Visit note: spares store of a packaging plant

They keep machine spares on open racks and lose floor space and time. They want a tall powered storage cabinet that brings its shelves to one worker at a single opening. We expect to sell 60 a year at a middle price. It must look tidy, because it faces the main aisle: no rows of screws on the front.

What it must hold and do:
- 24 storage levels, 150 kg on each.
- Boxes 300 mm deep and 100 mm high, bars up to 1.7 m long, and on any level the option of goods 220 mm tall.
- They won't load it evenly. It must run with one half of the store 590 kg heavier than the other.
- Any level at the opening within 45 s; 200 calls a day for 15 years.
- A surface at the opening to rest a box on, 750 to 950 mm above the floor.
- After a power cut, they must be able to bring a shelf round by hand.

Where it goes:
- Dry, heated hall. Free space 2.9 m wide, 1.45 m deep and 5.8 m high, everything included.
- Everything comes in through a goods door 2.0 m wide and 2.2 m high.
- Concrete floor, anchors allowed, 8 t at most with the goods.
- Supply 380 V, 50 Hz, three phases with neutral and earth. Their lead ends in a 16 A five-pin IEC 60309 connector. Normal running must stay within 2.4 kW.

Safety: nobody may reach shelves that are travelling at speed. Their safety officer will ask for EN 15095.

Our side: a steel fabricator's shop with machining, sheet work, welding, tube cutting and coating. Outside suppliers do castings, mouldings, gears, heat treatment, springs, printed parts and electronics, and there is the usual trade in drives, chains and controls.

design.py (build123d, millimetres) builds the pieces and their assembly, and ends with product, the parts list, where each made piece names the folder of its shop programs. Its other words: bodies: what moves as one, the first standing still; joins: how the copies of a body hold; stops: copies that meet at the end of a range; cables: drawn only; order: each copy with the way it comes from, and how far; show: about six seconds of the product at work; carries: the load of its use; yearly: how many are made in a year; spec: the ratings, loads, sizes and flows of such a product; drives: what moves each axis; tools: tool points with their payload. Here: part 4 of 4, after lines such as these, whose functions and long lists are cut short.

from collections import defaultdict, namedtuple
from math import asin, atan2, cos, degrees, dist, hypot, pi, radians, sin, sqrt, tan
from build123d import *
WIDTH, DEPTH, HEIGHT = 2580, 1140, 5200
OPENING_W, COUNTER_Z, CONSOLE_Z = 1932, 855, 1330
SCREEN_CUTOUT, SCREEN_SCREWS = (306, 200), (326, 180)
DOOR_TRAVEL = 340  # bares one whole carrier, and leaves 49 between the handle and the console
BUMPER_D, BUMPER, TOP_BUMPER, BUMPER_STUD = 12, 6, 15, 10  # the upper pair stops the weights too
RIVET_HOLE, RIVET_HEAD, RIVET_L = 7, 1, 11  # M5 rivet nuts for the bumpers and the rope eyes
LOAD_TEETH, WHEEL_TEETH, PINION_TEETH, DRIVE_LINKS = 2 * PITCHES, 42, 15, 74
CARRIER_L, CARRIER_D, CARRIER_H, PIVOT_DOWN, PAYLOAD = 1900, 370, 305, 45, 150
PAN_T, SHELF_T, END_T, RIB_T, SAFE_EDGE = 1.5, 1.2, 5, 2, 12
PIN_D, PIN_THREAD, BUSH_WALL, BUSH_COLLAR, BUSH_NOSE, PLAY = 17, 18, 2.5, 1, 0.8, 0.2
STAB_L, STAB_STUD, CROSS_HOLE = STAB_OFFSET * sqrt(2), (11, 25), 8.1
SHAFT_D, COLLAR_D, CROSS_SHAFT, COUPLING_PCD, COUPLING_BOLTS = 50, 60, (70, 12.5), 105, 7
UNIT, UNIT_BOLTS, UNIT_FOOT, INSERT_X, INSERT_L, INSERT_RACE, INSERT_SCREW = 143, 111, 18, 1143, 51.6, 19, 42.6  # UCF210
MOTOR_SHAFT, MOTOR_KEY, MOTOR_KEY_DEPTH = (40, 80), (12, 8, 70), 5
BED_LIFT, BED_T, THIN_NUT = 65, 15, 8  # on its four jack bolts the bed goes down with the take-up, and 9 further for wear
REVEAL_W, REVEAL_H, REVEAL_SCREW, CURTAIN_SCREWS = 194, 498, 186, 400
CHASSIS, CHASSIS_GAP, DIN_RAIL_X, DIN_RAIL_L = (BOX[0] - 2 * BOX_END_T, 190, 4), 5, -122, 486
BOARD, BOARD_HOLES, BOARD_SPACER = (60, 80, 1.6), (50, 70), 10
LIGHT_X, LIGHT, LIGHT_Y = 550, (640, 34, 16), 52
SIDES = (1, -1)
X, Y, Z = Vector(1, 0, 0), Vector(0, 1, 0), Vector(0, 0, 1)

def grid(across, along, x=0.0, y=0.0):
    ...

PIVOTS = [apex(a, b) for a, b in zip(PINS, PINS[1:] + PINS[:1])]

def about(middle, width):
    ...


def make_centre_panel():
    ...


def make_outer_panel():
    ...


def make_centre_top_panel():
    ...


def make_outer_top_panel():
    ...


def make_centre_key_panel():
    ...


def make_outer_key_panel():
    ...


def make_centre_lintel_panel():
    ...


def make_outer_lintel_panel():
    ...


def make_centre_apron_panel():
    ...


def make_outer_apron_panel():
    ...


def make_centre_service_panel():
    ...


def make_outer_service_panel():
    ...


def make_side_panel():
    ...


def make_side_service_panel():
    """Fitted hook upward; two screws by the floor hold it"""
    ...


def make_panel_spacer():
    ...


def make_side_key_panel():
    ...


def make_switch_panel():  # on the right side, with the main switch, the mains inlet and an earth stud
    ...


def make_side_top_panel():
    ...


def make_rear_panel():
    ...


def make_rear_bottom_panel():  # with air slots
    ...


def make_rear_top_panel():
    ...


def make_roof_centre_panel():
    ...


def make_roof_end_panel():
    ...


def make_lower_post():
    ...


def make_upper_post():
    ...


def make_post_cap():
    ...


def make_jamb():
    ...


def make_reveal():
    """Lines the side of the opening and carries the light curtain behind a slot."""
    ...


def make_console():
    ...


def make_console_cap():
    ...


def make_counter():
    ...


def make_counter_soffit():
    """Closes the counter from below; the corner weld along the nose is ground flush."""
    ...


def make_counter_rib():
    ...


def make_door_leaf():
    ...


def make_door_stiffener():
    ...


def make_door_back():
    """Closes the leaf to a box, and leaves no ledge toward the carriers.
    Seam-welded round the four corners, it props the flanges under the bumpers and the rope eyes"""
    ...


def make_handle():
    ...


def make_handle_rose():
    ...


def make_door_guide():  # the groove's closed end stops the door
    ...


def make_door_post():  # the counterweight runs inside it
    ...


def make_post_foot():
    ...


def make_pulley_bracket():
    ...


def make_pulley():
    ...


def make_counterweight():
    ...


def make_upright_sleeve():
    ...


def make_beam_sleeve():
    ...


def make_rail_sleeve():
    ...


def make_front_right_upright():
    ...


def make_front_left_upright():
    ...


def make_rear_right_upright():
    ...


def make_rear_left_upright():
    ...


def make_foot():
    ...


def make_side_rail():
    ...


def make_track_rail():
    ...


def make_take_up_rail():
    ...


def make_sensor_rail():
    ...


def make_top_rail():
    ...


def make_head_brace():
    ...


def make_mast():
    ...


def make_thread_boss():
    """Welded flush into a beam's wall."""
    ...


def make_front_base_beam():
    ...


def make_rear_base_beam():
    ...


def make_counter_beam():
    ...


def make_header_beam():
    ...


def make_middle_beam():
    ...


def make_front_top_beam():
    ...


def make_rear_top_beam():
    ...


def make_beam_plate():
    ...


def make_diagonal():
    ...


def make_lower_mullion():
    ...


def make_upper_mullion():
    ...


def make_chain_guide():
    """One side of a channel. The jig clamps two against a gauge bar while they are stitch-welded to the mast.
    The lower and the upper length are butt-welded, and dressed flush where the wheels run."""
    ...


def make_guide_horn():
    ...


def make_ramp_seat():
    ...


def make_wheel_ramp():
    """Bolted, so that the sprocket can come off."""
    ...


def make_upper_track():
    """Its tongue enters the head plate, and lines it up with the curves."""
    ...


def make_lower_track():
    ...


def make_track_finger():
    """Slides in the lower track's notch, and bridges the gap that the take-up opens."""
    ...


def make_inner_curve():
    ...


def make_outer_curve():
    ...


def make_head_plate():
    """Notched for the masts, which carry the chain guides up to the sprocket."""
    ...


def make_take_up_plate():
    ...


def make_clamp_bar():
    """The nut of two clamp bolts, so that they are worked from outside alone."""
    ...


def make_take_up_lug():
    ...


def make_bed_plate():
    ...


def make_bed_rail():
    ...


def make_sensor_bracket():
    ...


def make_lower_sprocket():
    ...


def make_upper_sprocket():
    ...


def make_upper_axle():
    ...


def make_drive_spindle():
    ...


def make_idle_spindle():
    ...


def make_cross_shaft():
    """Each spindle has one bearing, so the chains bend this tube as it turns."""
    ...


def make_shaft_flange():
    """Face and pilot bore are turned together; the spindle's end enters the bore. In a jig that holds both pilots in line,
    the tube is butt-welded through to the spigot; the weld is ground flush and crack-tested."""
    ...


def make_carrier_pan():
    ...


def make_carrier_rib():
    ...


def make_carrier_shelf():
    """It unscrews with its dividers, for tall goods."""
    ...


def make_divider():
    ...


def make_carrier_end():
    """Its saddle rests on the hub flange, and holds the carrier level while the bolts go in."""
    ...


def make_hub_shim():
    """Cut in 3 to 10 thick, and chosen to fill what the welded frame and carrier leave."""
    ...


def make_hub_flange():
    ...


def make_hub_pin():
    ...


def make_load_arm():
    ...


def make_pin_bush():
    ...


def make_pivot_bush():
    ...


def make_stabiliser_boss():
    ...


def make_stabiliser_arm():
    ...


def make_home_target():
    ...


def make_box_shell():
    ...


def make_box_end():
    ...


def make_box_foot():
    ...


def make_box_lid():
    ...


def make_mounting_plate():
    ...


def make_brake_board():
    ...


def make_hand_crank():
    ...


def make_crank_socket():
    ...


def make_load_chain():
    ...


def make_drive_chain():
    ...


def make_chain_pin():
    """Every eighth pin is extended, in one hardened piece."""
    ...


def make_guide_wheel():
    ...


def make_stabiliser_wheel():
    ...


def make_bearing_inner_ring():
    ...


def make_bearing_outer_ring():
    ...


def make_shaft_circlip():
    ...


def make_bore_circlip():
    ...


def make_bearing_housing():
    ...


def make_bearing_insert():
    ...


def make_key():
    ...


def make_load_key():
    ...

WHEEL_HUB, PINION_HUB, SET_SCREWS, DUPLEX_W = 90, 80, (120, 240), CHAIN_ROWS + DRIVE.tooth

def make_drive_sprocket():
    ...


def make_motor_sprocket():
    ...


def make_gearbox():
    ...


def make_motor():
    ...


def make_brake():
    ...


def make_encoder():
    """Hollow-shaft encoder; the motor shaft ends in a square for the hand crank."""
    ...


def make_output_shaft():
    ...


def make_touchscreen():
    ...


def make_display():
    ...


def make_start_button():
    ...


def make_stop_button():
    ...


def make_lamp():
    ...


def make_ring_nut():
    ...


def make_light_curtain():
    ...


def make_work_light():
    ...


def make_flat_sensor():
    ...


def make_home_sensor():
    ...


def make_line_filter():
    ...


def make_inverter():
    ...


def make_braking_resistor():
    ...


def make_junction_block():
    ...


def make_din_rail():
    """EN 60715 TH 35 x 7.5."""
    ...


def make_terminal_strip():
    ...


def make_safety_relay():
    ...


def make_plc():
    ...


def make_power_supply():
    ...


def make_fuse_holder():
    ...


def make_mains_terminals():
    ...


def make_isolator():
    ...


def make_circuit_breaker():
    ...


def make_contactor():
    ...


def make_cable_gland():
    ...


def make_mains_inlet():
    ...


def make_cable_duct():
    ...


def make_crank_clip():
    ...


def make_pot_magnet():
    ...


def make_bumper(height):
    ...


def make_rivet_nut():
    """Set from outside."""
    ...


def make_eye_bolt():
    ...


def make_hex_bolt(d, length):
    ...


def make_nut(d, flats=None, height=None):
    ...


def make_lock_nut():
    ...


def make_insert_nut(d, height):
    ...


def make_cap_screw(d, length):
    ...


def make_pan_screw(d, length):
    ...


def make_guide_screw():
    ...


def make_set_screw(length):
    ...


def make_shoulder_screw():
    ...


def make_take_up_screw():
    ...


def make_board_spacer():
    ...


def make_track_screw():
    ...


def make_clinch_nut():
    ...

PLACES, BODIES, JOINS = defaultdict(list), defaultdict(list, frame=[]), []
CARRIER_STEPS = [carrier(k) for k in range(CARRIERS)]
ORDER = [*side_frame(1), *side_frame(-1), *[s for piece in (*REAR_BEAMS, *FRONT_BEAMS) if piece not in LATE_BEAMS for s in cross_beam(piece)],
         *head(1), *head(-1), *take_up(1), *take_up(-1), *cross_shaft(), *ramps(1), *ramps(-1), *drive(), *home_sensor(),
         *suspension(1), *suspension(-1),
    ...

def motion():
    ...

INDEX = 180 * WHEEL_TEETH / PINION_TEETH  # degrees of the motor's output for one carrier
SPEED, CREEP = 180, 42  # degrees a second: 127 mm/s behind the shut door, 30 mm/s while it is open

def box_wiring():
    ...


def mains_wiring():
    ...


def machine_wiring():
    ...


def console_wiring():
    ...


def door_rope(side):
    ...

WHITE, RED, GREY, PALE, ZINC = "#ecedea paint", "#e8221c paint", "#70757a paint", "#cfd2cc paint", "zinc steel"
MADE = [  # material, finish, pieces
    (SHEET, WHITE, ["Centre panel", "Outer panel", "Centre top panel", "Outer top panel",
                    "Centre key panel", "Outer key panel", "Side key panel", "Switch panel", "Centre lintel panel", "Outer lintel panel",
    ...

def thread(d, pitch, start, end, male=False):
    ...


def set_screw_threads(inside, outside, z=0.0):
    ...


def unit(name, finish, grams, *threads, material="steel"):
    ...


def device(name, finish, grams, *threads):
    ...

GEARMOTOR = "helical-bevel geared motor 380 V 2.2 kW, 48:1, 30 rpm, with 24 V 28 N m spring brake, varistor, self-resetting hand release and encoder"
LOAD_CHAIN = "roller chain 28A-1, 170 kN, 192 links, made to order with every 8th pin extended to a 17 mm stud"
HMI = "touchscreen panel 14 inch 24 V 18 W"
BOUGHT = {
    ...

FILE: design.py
    "Encoder": unit(GEARMOTOR, "black paint", 600, material="aluminium"),
    "Output shaft": unit(GEARMOTOR, "steel", 1700),
    "Load chain": unit(LOAD_CHAIN, "blackened steel", 64000),

    "Chain pin": unit(LOAD_CHAIN, "steel", 105, thread(12, 1.75, Z * 0, Z * -PIN_THREAD, True)),
    "Drive chain": unit(f"duplex roller chain 16A-2, {DRIVE_LINKS} links", "blackened steel", 9700),
    "Drive sprocket": unit("duplex sprocket 16A-2, 42 teeth, bore 50 with two keyways", "steel", 20000, *set_screw_threads(SHAFT_D, WHEEL_HUB)),
    "Motor sprocket": unit("duplex sprocket 16A-2, 15 teeth, bore 40 with keyway", "steel", 3500, *set_screw_threads(MOTOR_SHAFT[0], PINION_HUB)),
    "Guide wheel": unit("track roller LR5203-2RS 17 x 47 x 17.5", "steel", 170),
    "Stabiliser wheel": unit("stud cam follower KR32-PP, 32 x 14, M12x1.5", "steel", 100, thread(12, 1.5, Z * -STAB_STUD[0], Z * -STAB_STUD[1], True)),
    "Bearing inner ring": unit("ball bearing 6310-2RS", "steel", 350),
    "Bearing outer ring": unit("ball bearing 6310-2RS", "steel", 730),
    "Bearing housing": unit("flanged ball bearing unit UCF210", "#2f6b4a paint", 2050, material="cast iron"),
    "Bearing insert": unit("flanged ball bearing unit UCF210", "steel", 450, *set_screw_threads(SHAFT_D, 63, INSERT_SCREW)),
    "Shaft circlip": {**unit("circlip DIN 471 50 x 2", "blackened steel", 10, material="spring steel"), "flexible": True},
    "Bore circlip": {**unit("snap ring circlip SB 110 x 2.5", "blackened steel", 22, material="spring steel"), "flexible": True},
    "Key": unit("parallel key DIN 6885 A 14 x 9 x 70", "steel", 66),
    "Load key": unit("parallel key DIN 6885 A 18 x 11 x 70", "steel", 103),
    "Touchscreen": device(HMI, "#c4c2c0 plastic", 1900, *[thread(4, 0.7, (x, y, 0), (x, y, 8)) for x, y in grid(*SCREEN_SCREWS)]),
    "Display": unit(HMI, "#14294a plastic", 210, material="glass"),
    "Start button": device("mushroom push button 22 mm, head 60, 24 V", "#17a838 plastic", 70, thread(22, 1.5, Z * 0, Z * -14, True)),
    "Stop button": device("emergency stop button 22 mm, head 60, two break contacts, 24 V", "#d81e1e plastic", 80, thread(22, 1.5, Z * 0, Z * -14, True)),
    **{f"{colour} lamp": device(f"LED pilot lamp 22 mm 24 V 0.5 W, {colour.lower()}", f"{shade} plastic", 25, thread(22, 1.5, Z * 0, Z * -14, True))
       for colour, shade in (("Red", "#b82424"), ("Yellow", "#c4bc20"), ("Green", "#1fae3c"))},
    "Ring nut": device("ring nut M22x1.5", "black plastic", 3, thread(22, 1.5, Z * 0, Z * 7)),
    "Light curtain": unit("safety light curtain bar, type 4, 14 resolution, 480 field, 24 V 4 W", "yellow paint", 550,
                          *[thread(4, 0.7, (0, 0, z), (0, 12, z)) for z in about(0, CURTAIN_SCREWS)], material="aluminium"),
    "Work light": device("LED light bar 24 V 8 W", "white plastic", 300, *[thread(4, 0.7, (x, 0, 0), (x, 0, 12)) for x in about(0, LIGHT[0] - 20)]),
    "Safety switch": device("flat inductive safety sensor 24 V, 8 mm range", "yellow plastic", 20),
    "Beam sensor": device("flat through-beam sensor 24 V", "black plastic", 15),
    "Home sensor": unit("inductive sensor M12x1 24 V, quasi-flush, range 6 mm", "chrome", 30, thread(12, 1, Z * 0, Z * 45, True), material="brass"),
    "Line filter": unit("three-phase line filter 380 V 10 A", ZINC, 600),
    "Inverter": device("frequency inverter 380 V 2.2 kW 5.6 A with safe torque off, safely limited speed, encoder input, brake chopper and fan",
                       "dark grey plastic", 1700),
    "Braking resistor": unit("braking resistor 200 ohm 300 W with thermal cut-out", "aluminium", 650, material="aluminium"),
    "Junction block": device("terminal block, 25 poles, 24 V", "grey plastic", 200),
    "DIN rail": unit("DIN rail TH 35 x 7.5", ZINC, 170),
    "Terminal strip": device("rail terminal block, 25 poles with earth", "grey plastic", 220),
    "Safety relay": device("configurable two-channel safety relay 24 V", "yellow plastic", 200),
    "PLC": device("PLC 24 V, 14 inputs, 10 outputs, Ethernet", "#4a5560 plastic", 420),
    "Power supply": device("rail power supply 220 V to 24 V 150 W", "#b8bcc0 plastic", 600),
    "Fuse holder": device("rail fuse holder with 2 A fuse", "white plastic", 60),
    "Isolator": device("lockable isolator switch for panel mounting, shrouded, 3 poles with N and earth terminals, 380 V 25 A", "#c0281e plastic", 250),
    "Mains terminals": device("rail terminal block 380 V 32 A: three phases, neutral and earth", "grey plastic", 110),
    "Circuit breaker": device("circuit breaker, 3 poles, C16", "white plastic", 340),
    "Contactor": device("contactor 380 V 12 A, 4 poles with mirror contact, coil 24 V", "#d8d8d4 plastic", 370),
    "Cable gland": unit("cable gland M20x1.5", "grey plastic", 12, thread(20, 1.5, Z * 0, Z * -8, True), material="PA6"),
    "Mains inlet": device("mains inlet socket IEC 60309, 380 V 16 A, 5 poles", "#c0281e plastic", 160),
    "Cable duct": unit("cable duct 60 x 17", "grey plastic", 260, material="PVC"),
    "Crank clip": unit("pipe clip 16", "black plastic", 5, material="PA6"),
    "Pot magnet": unit("pot magnet 32 with M4 stud, 80 N", ZINC, 80, thread(4, 0.7, Z * 0, Z * -8, True)),
    "Track screw": unit("flanged button head screw ISO 7380-2 M8x12", ZINC, 10, thread(8, 1.25, Z * 0, Z * -12, True)),
    "Service screw": {"bought": "ISO7045 M4x25", "finish": WHITE},
    **{piece: unit(f"rubber buffer {BUMPER_D} x {height} with M5 stud", "black rubber", grams, thread(5, 0.8, Z * 0, Z * -BUMPER_STUD, True), material="rubber")
       for piece, height, grams in (("Bumper", BUMPER, 3), ("Top bumper", TOP_BUMPER, 4))},
    "Rivet nut": unit("blind rivet nut M5, flat head, knurled", ZINC, 2, thread(5, 0.8, Z * -3, Z * (RIVET_HEAD - RIVET_L))),
    "Eye bolt": unit("eye bolt M5x10", ZINC, 8, thread(5, 0.8, Z * 0, Z * -10, True)),
    "Lock nut": unit("flange lock nut DIN 6927 M12", ZINC, 20, thread(12, 1.75, Z * 0, Z * 14)),
    "Shoulder screw": unit("shoulder screw ISO 7379 12 x 40, M10", "blackened steel", 60, thread(10, 1.5, Z * 0, Z * -16, True)),
    "Board spacer": unit("hexagon spacer M3 x 10", "brass", 2, thread(3, 0.5, Z * 0, Z * -CHASSIS[2], True),
                         thread(3, 0.5, Z * BOARD_SPACER, Z * (BOARD_SPACER - 7)), material="brass"),
    # Bolts and set screws of the drive, the shafts and the carriers go in with medium threadlocker.
    **{piece: {"bought": standard} for piece, standard in {
        "Frame bolt": "ISO4017 M12x140", "Bed bolt": "ISO4017 M16x180", "Clamp bolt": "ISO4017 M12x75", "Gearbox bolt": "ISO4017 M12x35",
        "Coupling bolt": "ISO4017 M12x30", "Axle bolt": "ISO4017 M12x25", "Bearing bolt": "ISO4017 M14x30", "Jack nut": "ISO4035 M16",
        "Hub bolt": "ISO4017 M10x25", "Bed nut": "ISO4032 M16", "Take-up nut": "ISO4032 M16", "Sensor nut": "ISO4035 M12x1",
        "Hub screw": "ISO4026 M10x35", "Take-up screw": "ROD M16x260", "Set screw": "ISO4026 M10x20", "Insert screw": "ISO4026 M10x10",
        "Cross bolt": "ISO4017 M8x40", "Ramp bolt": "ISO4017 M12x25", "Wheel nut": "ISO10511 M12x1.5", "Pulley nut": "ISO7040 M10",
        "Bracket screw": "ISO4762 M8x16", "Handle screw": "ISO4762 M8x20", "Sensor screw": "ISO4762 M3x12", "Guide screw": "ISO10642 M4x20",
        "Panel screw": "ISO7045 M4x8", "Panel nut": "ISO4032 M4", "Earth screw": "ISO7045 M4x8", "Board screw": "ISO7045 M3x6",
        "Tapping screw": "TAPPING 4.2x9.5", "Clinch nut": "CLINCH M4"}.items()},
}


def copies(shape, piece):
    return [place * shape for place in PLACES[piece]]


if __name__ == "__main__":
    assembly = Compound(children=[
        *copies(make_centre_panel(), "Centre panel"),  # Centre panel
        *copies(make_outer_panel(), "Outer panel"),  # Outer panel
        *copies(make_centre_top_panel(), "Centre top panel"),  # Centre top panel
        *copies(make_outer_top_panel(), "Outer top panel"),  # Outer top panel
        *copies(make_centre_key_panel(), "Centre key panel"),  # Centre key panel
        *copies(make_outer_key_panel(), "Outer key panel"),  # Outer key panel
        *copies(make_side_key_panel(), "Side key panel"),  # Side key panel
        *copies(make_switch_panel(), "Switch panel"),  # Switch panel
        *copies(make_centre_lintel_panel(), "Centre lintel panel"),  # Centre lintel panel
        *copies(make_outer_lintel_panel(), "Outer lintel panel"),  # Outer lintel panel
        *copies(make_centre_apron_panel(), "Centre apron panel"),  # Centre apron panel
        *copies(make_outer_apron_panel(), "Outer apron panel"),  # Outer apron panel
        *copies(make_centre_service_panel(), "Centre service panel"),  # Centre service panel
        *copies(make_outer_service_panel(), "Outer service panel"),  # Outer service panel
        *copies(make_side_panel(), "Side panel"),  # Side panel
        *copies(make_side_service_panel(), "Side service panel"),  # Side service panel
        *copies(make_side_top_panel(), "Side top panel"),  # Side top panel
        *copies(make_rear_panel(), "Rear panel"),  # Rear panel
        *copies(make_rear_bottom_panel(), "Rear bottom panel"),  # Rear bottom panel
        *copies(make_rear_top_panel(), "Rear top panel"),  # Rear top panel
        *copies(make_roof_centre_panel(), "Roof centre panel"),  # Roof centre panel
        *copies(make_roof_end_panel(), "Roof end panel"),  # Roof end panel
        *copies(make_reveal(), "Reveal"),  # Reveal
        *copies(make_console(), "Console"),  # Console
        *copies(make_console_cap(), "Console cap"),  # Console cap
        *copies(make_counter(), "Counter"),  # Counter
        *copies(make_counter_rib(), "Counter rib"),  # Counter rib
        *copies(make_counter_soffit(), "Counter soffit"),  # Counter soffit
        *copies(make_door_leaf(), "Door leaf"),  # Door leaf
        *copies(make_door_stiffener(), "Door stiffener"),  # Door stiffener
        *copies(make_door_back(), "Door back"),  # Door back
        *copies(make_panel_spacer(), "Panel spacer"),  # Panel spacer
        *copies(make_lower_post(), "Lower post"),  # Lower post
        *copies(make_upper_post(), "Upper post"),  # Upper post
        *copies(make_post_cap(), "Post cap"),  # Post cap
        *copies(make_jamb(), "Jamb"),  # Jamb
        *copies(make_carrier_pan(), "Carrier pan"),  # Carrier pan
        *copies(make_carrier_rib(), "Carrier rib"),  # Carrier rib
        *copies(make_carrier_shelf(), "Carrier shelf"),  # Carrier shelf
        *copies(make_divider(), "Divider"),  # Divider
        *copies(make_carrier_end(), "Carrier end"),  # Carrier end
        *copies(make_box_shell(), "Box shell"),  # Box shell
        *copies(make_box_lid(), "Box lid"),  # Box lid
        *copies(make_mounting_plate(), "Mounting plate"),  # Mounting plate
        *copies(make_box_end(), "Box end"),  # Box end
        *copies(make_box_foot(), "Box foot"),  # Box foot
        *copies(make_front_right_upright(), "Front right upright"),  # Front right upright
        *copies(make_front_left_upright(), "Front left upright"),  # Front left upright
        *copies(make_rear_right_upright(), "Rear right upright"),  # Rear right upright
        *copies(make_rear_left_upright(), "Rear left upright"),  # Rear left upright
        *copies(make_foot(), "Foot"),  # Foot
        *copies(make_side_rail(), "Side rail"),  # Side rail
        *copies(make_track_rail(), "Track rail"),  # Track rail
        *copies(make_sensor_rail(), "Sensor rail"),  # Sensor rail
        *copies(make_take_up_rail(), "Take-up rail"),  # Take-up rail
        *copies(make_top_rail(), "Top rail"),  # Top rail
        *copies(make_head_brace(), "Head brace"),  # Head brace
        *copies(make_mast(), "Mast"),  # Mast
        *copies(make_front_base_beam(), "Front base beam"),  # Front base beam
        *copies(make_counter_beam(), "Counter beam"),  # Counter beam
        *copies(make_header_beam(), "Header beam"),  # Header beam
        *copies(make_middle_beam(), "Middle beam"),  # Middle beam
        *copies(make_front_top_beam(), "Front top beam"),  # Front top beam
        *copies(make_rear_base_beam(), "Rear base beam"),  # Rear base beam
        *copies(make_rear_top_beam(), "Rear top beam"),  # Rear top beam
        *copies(make_beam_plate(), "Beam plate"),  # Beam plate
        *copies(make_diagonal(), "Diagonal"),  # Diagonal
        *copies(make_lower_mullion(), "Lower mullion"),  # Lower mullion
        *copies(make_upper_mullion(), "Upper mullion"),  # Upper mullion
        *copies(make_chain_guide(), "Chain guide"),  # Chain guide
        *copies(make_guide_horn(), "Guide horn"),  # Guide horn
        *copies(make_ramp_seat(), "Ramp seat"),  # Ramp seat
        *copies(make_wheel_ramp(), "Wheel ramp"),  # Wheel ramp
        *copies(make_lower_track(), "Lower track"),  # Lower track
        *copies(make_upper_track(), "Upper track"),  # Upper track
        *copies(make_track_finger(), "Track finger"),  # Track finger
        *copies(make_thread_boss(), "Thread boss"),  # Thread boss
        *copies(make_bed_plate(), "Bed plate"),  # Bed plate
        *copies(make_bed_rail(), "Bed rail"),  # Bed rail
        *copies(make_door_post(), "Door post"),  # Door post
        *copies(make_post_foot(), "Post foot"),  # Post foot
        *copies(make_pulley_bracket(), "Pulley bracket"),  # Pulley bracket
        *copies(make_upright_sleeve(), "Upright sleeve"),  # Upright sleeve
        *copies(make_beam_sleeve(), "Beam sleeve"),  # Beam sleeve
        *copies(make_rail_sleeve(), "Rail sleeve"),  # Rail sleeve
        *copies(make_inner_curve(), "Inner curve"),  # Inner curve
        *copies(make_outer_curve(), "Outer curve"),  # Outer curve
        *copies(make_head_plate(), "Head plate"),  # Head plate
        *copies(make_take_up_plate(), "Take-up plate"),  # Take-up plate
        *copies(make_take_up_lug(), "Take-up lug"),  # Take-up lug
        *copies(make_clamp_bar(), "Clamp bar"),  # Clamp bar
        *copies(make_cross_shaft(), "Cross shaft"),  # Cross shaft
        *copies(make_shaft_flange(), "Shaft flange"),  # Shaft flange
        *copies(make_load_arm(), "Load arm"),  # Load arm
        *copies(make_hub_flange(), "Hub flange"),  # Hub flange
        *copies(make_hub_shim(), "Hub shim"),  # Hub shim
        *copies(make_hub_pin(), "Hub pin"),  # Hub pin
        *copies(make_stabiliser_boss(), "Stabiliser boss"),  # Stabiliser boss
        *copies(make_stabiliser_arm(), "Stabiliser arm"),  # Stabiliser arm
        *copies(make_sensor_bracket(), "Sensor bracket"),  # Sensor bracket
        *copies(make_home_target(), "Home target"),  # Home target
        *copies(make_counterweight(), "Counterweight"),  # Counterweight
        *copies(make_hand_crank(), "Hand crank"),  # Hand crank
        *copies(make_crank_socket(), "Crank socket"),  # Crank socket
        *copies(make_lower_sprocket(), "Lower sprocket"),  # Lower sprocket
        *copies(make_upper_sprocket(), "Upper sprocket"),  # Upper sprocket
        *copies(make_upper_axle(), "Upper axle"),  # Upper axle
        *copies(make_drive_spindle(), "Drive spindle"),  # Drive spindle
        *copies(make_idle_spindle(), "Idle spindle"),  # Idle spindle
        *copies(make_pin_bush(), "Pin bush"),  # Pin bush
        *copies(make_pivot_bush(), "Pivot bush"),  # Pivot bush
        *copies(make_handle(), "Handle"),  # Handle
        *copies(make_handle_rose(), "Handle rose"),  # Handle rose
        *copies(make_door_guide(), "Door guide"),  # Door guide
        *copies(make_pulley(), "Pulley"),  # Pulley
        *copies(make_brake_board(), "Brake board"),  # Brake board
        *copies(make_gearbox(), "Gearbox"),  # Gearbox
        *copies(make_motor(), "Motor"),  # Motor
        *copies(make_brake(), "Brake"),  # Brake
        *copies(make_encoder(), "Encoder"),  # Encoder
        *copies(make_output_shaft(), "Output shaft"),  # Output shaft
        *copies(make_load_chain(), "Load chain"),  # Load chain
        *copies(make_chain_pin(), "Chain pin"),  # Chain pin
        *copies(make_drive_chain(), "Drive chain"),  # Drive chain
        *copies(make_drive_sprocket(), "Drive sprocket"),  # Drive sprocket
        *copies(make_motor_sprocket(), "Motor sprocket"),  # Motor sprocket
        *copies(make_guide_wheel(), "Guide wheel"),  # Guide wheel
        *copies(make_stabiliser_wheel(), "Stabiliser wheel"),  # Stabiliser wheel
        *copies(make_bearing_inner_ring(), "Bearing inner ring"),  # Bearing inner ring
        *copies(make_bearing_outer_ring(), "Bearing outer ring"),  # Bearing outer ring
        *copies(make_bearing_housing(), "Bearing housing"),  # Bearing housing
        *copies(make_bearing_insert(), "Bearing insert"),  # Bearing insert
        *copies(make_shaft_circlip(), "Shaft circlip"),  # Shaft circlip
        *copies(make_bore_circlip(), "Bore circlip"),  # Bore circlip
        *copies(make_key(), "Key"),  # Key
        *copies(make_load_key(), "Load key"),  # Load key
        *copies(make_touchscreen(), "Touchscreen"),  # Touchscreen
        *copies(make_display(), "Display"),  # Display
        *copies(make_start_button(), "Start button"),  # Start button
        *copies(make_stop_button(), "Stop button"),  # Stop button
        *copies(make_lamp(), "Red lamp"),  # Red lamp
        *copies(make_lamp(), "Yellow lamp"),  # Yellow lamp
        *copies(make_lamp(), "Green lamp"),  # Green lamp
        *copies(make_ring_nut(), "Ring nut"),  # Ring nut
        *copies(make_light_curtain(), "Light curtain"),  # Light curtain
        *copies(make_work_light(), "Work light"),  # Work light
        *copies(make_flat_sensor(), "Safety switch"),  # Safety switch
        *copies(make_flat_sensor(), "Beam sensor"),  # Beam sensor
        *copies(make_home_sensor(), "Home sensor"),  # Home sensor
        *copies(make_line_filter(), "Line filter"),  # Line filter
        *copies(make_inverter(), "Inverter"),  # Inverter
        *copies(make_braking_resistor(), "Braking resistor"),  # Braking resistor
        *copies(make_junction_block(), "Junction block"),  # Junction block
        *copies(make_din_rail(), "DIN rail"),  # DIN rail
        *copies(make_terminal_strip(), "Terminal strip"),  # Terminal strip
        *copies(make_safety_relay(), "Safety relay"),  # Safety relay
        *copies(make_plc(), "PLC"),  # PLC
        *copies(make_power_supply(), "Power supply"),  # Power supply
        *copies(make_fuse_holder(), "Fuse holder"),  # Fuse holder
        *copies(make_isolator(), "Isolator"),  # Isolator
        *copies(make_mains_terminals(), "Mains terminals"),  # Mains terminals
        *copies(make_circuit_breaker(), "Circuit breaker"),  # Circuit breaker
        *copies(make_contactor(), "Contactor"),  # Contactor
        *copies(make_cable_gland(), "Cable gland"),  # Cable gland
        *copies(make_mains_inlet(), "Mains inlet"),  # Mains inlet
        *copies(make_cable_duct(), "Cable duct"),  # Cable duct
        *copies(make_crank_clip(), "Crank clip"),  # Crank clip
        *copies(make_pot_magnet(), "Pot magnet"),  # Pot magnet
        *copies(make_eye_bolt(), "Eye bolt"),  # Eye bolt
        *copies(make_lock_nut(), "Lock nut"),  # Lock nut
        *copies(make_shoulder_screw(), "Shoulder screw"),  # Shoulder screw
        *copies(make_board_spacer(), "Board spacer"),  # Board spacer
        *copies(make_bumper(BUMPER), "Bumper"),  # Bumper
        *copies(make_bumper(TOP_BUMPER), "Top bumper"),  # Top bumper
        *copies(make_hex_bolt(12, 140), "Frame bolt"),  # Frame bolt
        *copies(make_hex_bolt(16, 180), "Bed bolt"),  # Bed bolt
        *copies(make_hex_bolt(12, 75), "Clamp bolt"),  # Clamp bolt
        *copies(make_hex_bolt(12, 35), "Gearbox bolt"),  # Gearbox bolt
        *copies(make_hex_bolt(12, 30), "Coupling bolt"),  # Coupling bolt
        *copies(make_hex_bolt(12, 25), "Axle bolt"),  # Axle bolt
        *copies(make_hex_bolt(14, 30), "Bearing bolt"),  # Bearing bolt
        *copies(make_nut(16, height=THIN_NUT), "Jack nut"),  # Jack nut
        *copies(make_hex_bolt(10, 25), "Hub bolt"),  # Hub bolt
        *copies(make_nut(16), "Bed nut"),  # Bed nut
        *copies(make_nut(16), "Take-up nut"),  # Take-up nut
        *copies(make_rivet_nut(), "Rivet nut"),  # Rivet nut
        *copies(make_nut(12, height=6), "Sensor nut"),  # Sensor nut
        *copies(make_nut(4, 7, 3.2), "Panel nut"),  # Panel nut
        *copies(make_insert_nut(12, 14.4), "Wheel nut"),  # Wheel nut
        *copies(make_insert_nut(10, 11.4), "Pulley nut"),  # Pulley nut
        *copies(make_hex_bolt(12, 25), "Ramp bolt"),  # Ramp bolt
        *copies(make_take_up_screw(), "Take-up screw"),  # Take-up screw
        *copies(make_set_screw(20), "Set screw"),  # Set screw
        *copies(make_set_screw(10), "Insert screw"),  # Insert screw
        *copies(make_set_screw(35), "Hub screw"),  # Hub screw
        *copies(make_hex_bolt(8, 40), "Cross bolt"),  # Cross bolt
        *copies(make_cap_screw(8, 16), "Bracket screw"),  # Bracket screw
        *copies(make_cap_screw(8, 20), "Handle screw"),  # Handle screw
        *copies(make_cap_screw(3, 12), "Sensor screw"),  # Sensor screw
        *copies(make_guide_screw(), "Guide screw"),  # Guide screw
        *copies(make_track_screw(), "Track screw"),  # Track screw
        *copies(make_clinch_nut(), "Clinch nut"),  # Clinch nut
        *copies(make_pan_screw(4, 8), "Panel screw"),  # Panel screw
        *copies(make_pan_screw(4, 8), "Earth screw"),  # Earth screw
        *copies(make_pan_screw(4, 25), "Service screw"),  # Service screw
        *copies(make_pan_screw(3, 6), "Board screw"),  # Board screw
        *copies(make_pan_screw(4.2, 9.5), "Tapping screw"),  # Tapping screw
    ])

product = {
    "name": "Vertical carousel store",
    "yearly": 60,
    "pieces": {**{piece: {"folder": piece.lower().replace(" ", "_").replace("-", "_"), "material": material, "finish": finish}
                  for material, finish, pieces in MADE for piece in pieces}, **BOUGHT},
    "bodies": dict(BODIES),
    "joins": JOINS,
    **motion(),
    "stops": [{"joint": "door", "at": 0, "between": ["Bumper-1", "Counter-1"]}, {"joint": "door", "at": DOOR_TRAVEL, "between": ["Top bumper-1", "Door guide-1"]}],
    # The rated imbalance between the two runs is 590 kg, which takes 35% of the rated torque.
    "drives": [{"joint": "motor output", "by": ["Gearbox-1", "Output shaft-1"], "rated": 670, "peak": 820, "speed": SPEED, "brake": True}],
    "tools": [{"on": "Carrier pan-1", "at": [0, PIVOTS[0][0], COUNTER_Z + PAN_T], "payload_kg": PAYLOAD}],
    # 380 V 3 phases, 16 A: inlet, isolator on the right side, 5 x 1.5 mains cable, mains terminals, C16 breaker, line filter, inverter.
    # Earth: from the inlet to the frame and the switch panel; from the mains terminals to the control box and its lid; the motor by its cable.
    # 220 V, 2 A: one phase from the breaker, through the fuse, to the power supply; its neutral goes back to the mains terminals.
    # 24 V, 6.3 A: from the power supply to the PLC, the terminal strip and the brake board.
    # Motor (4.9 A; the inverter limits its torque to 350 N m at the gearmotor): inverter, two contactors in series, orange 4 x 1.5 screened cable.
    # Encoder and braking resistor: inverter, a cable each. The inverter has its own fan.
    # Brake (24 V, 1.5 A, holds without power): brake board, released by a PLC output, then both contactors in series, then the coil.
    #   Either contactor breaks the coil's own circuit against its varistor, the board against 36 V: the springs close in about 0.05 s.
    # Touchscreen: green Ethernet cable to the PLC, 24 V from the junction block. Home sensor: PLC input.
    # Beam sensors, three lamps and two work lights: junction block, 25-core cable, terminal strip, PLC.
    # Start and stop button, light curtain and door switches (the same way), cover switch and crank switch (a cable each): safety relay.
    #   It takes the inverter's torque off, drops both contactors and tells the PLC; it resets only when both mirror contacts have closed.
    # The carousel travels only while both door switches find the door shut AND the curtain is clear: a hand stops it before it can lift the door.
    # With the door open it only creeps, to level a shelf: at a safely limited 30 mm/s, while the green button is held and the curtain is clear.
    "cables": [*map(door_rope, SIDES), *mains_wiring(), *box_wiring(), *machine_wiring(), *console_wiring()],
    "order": ORDER,
    # The next carrier is fetched behind the shut door; the door is lifted, and the carrier creeps level with the counter.
    "show": [{"move": {"motor output": INDEX - 3 * CREEP}, "seconds": (INDEX - 3 * CREEP) / SPEED, "steady": True},
             {"move": {"door": DOOR_TRAVEL}, "seconds": 1}, {"move": {"motor output": INDEX}, "seconds": 3, "steady": True},
             {"move": {"door": 0}, "seconds": 1}],
    "carries": [{"on": ["Carrier pan-1"], "newtons": 1470}, {"on": ["Counter-1"], "newtons": 500}],
    "spec": {"size": [WIDTH, None, HEIGHT], "grams": 2750000, "volts": 380, "watts": 2400, "loads": [{"joint": "lower shaft", "newton_metres": 660}]},
}
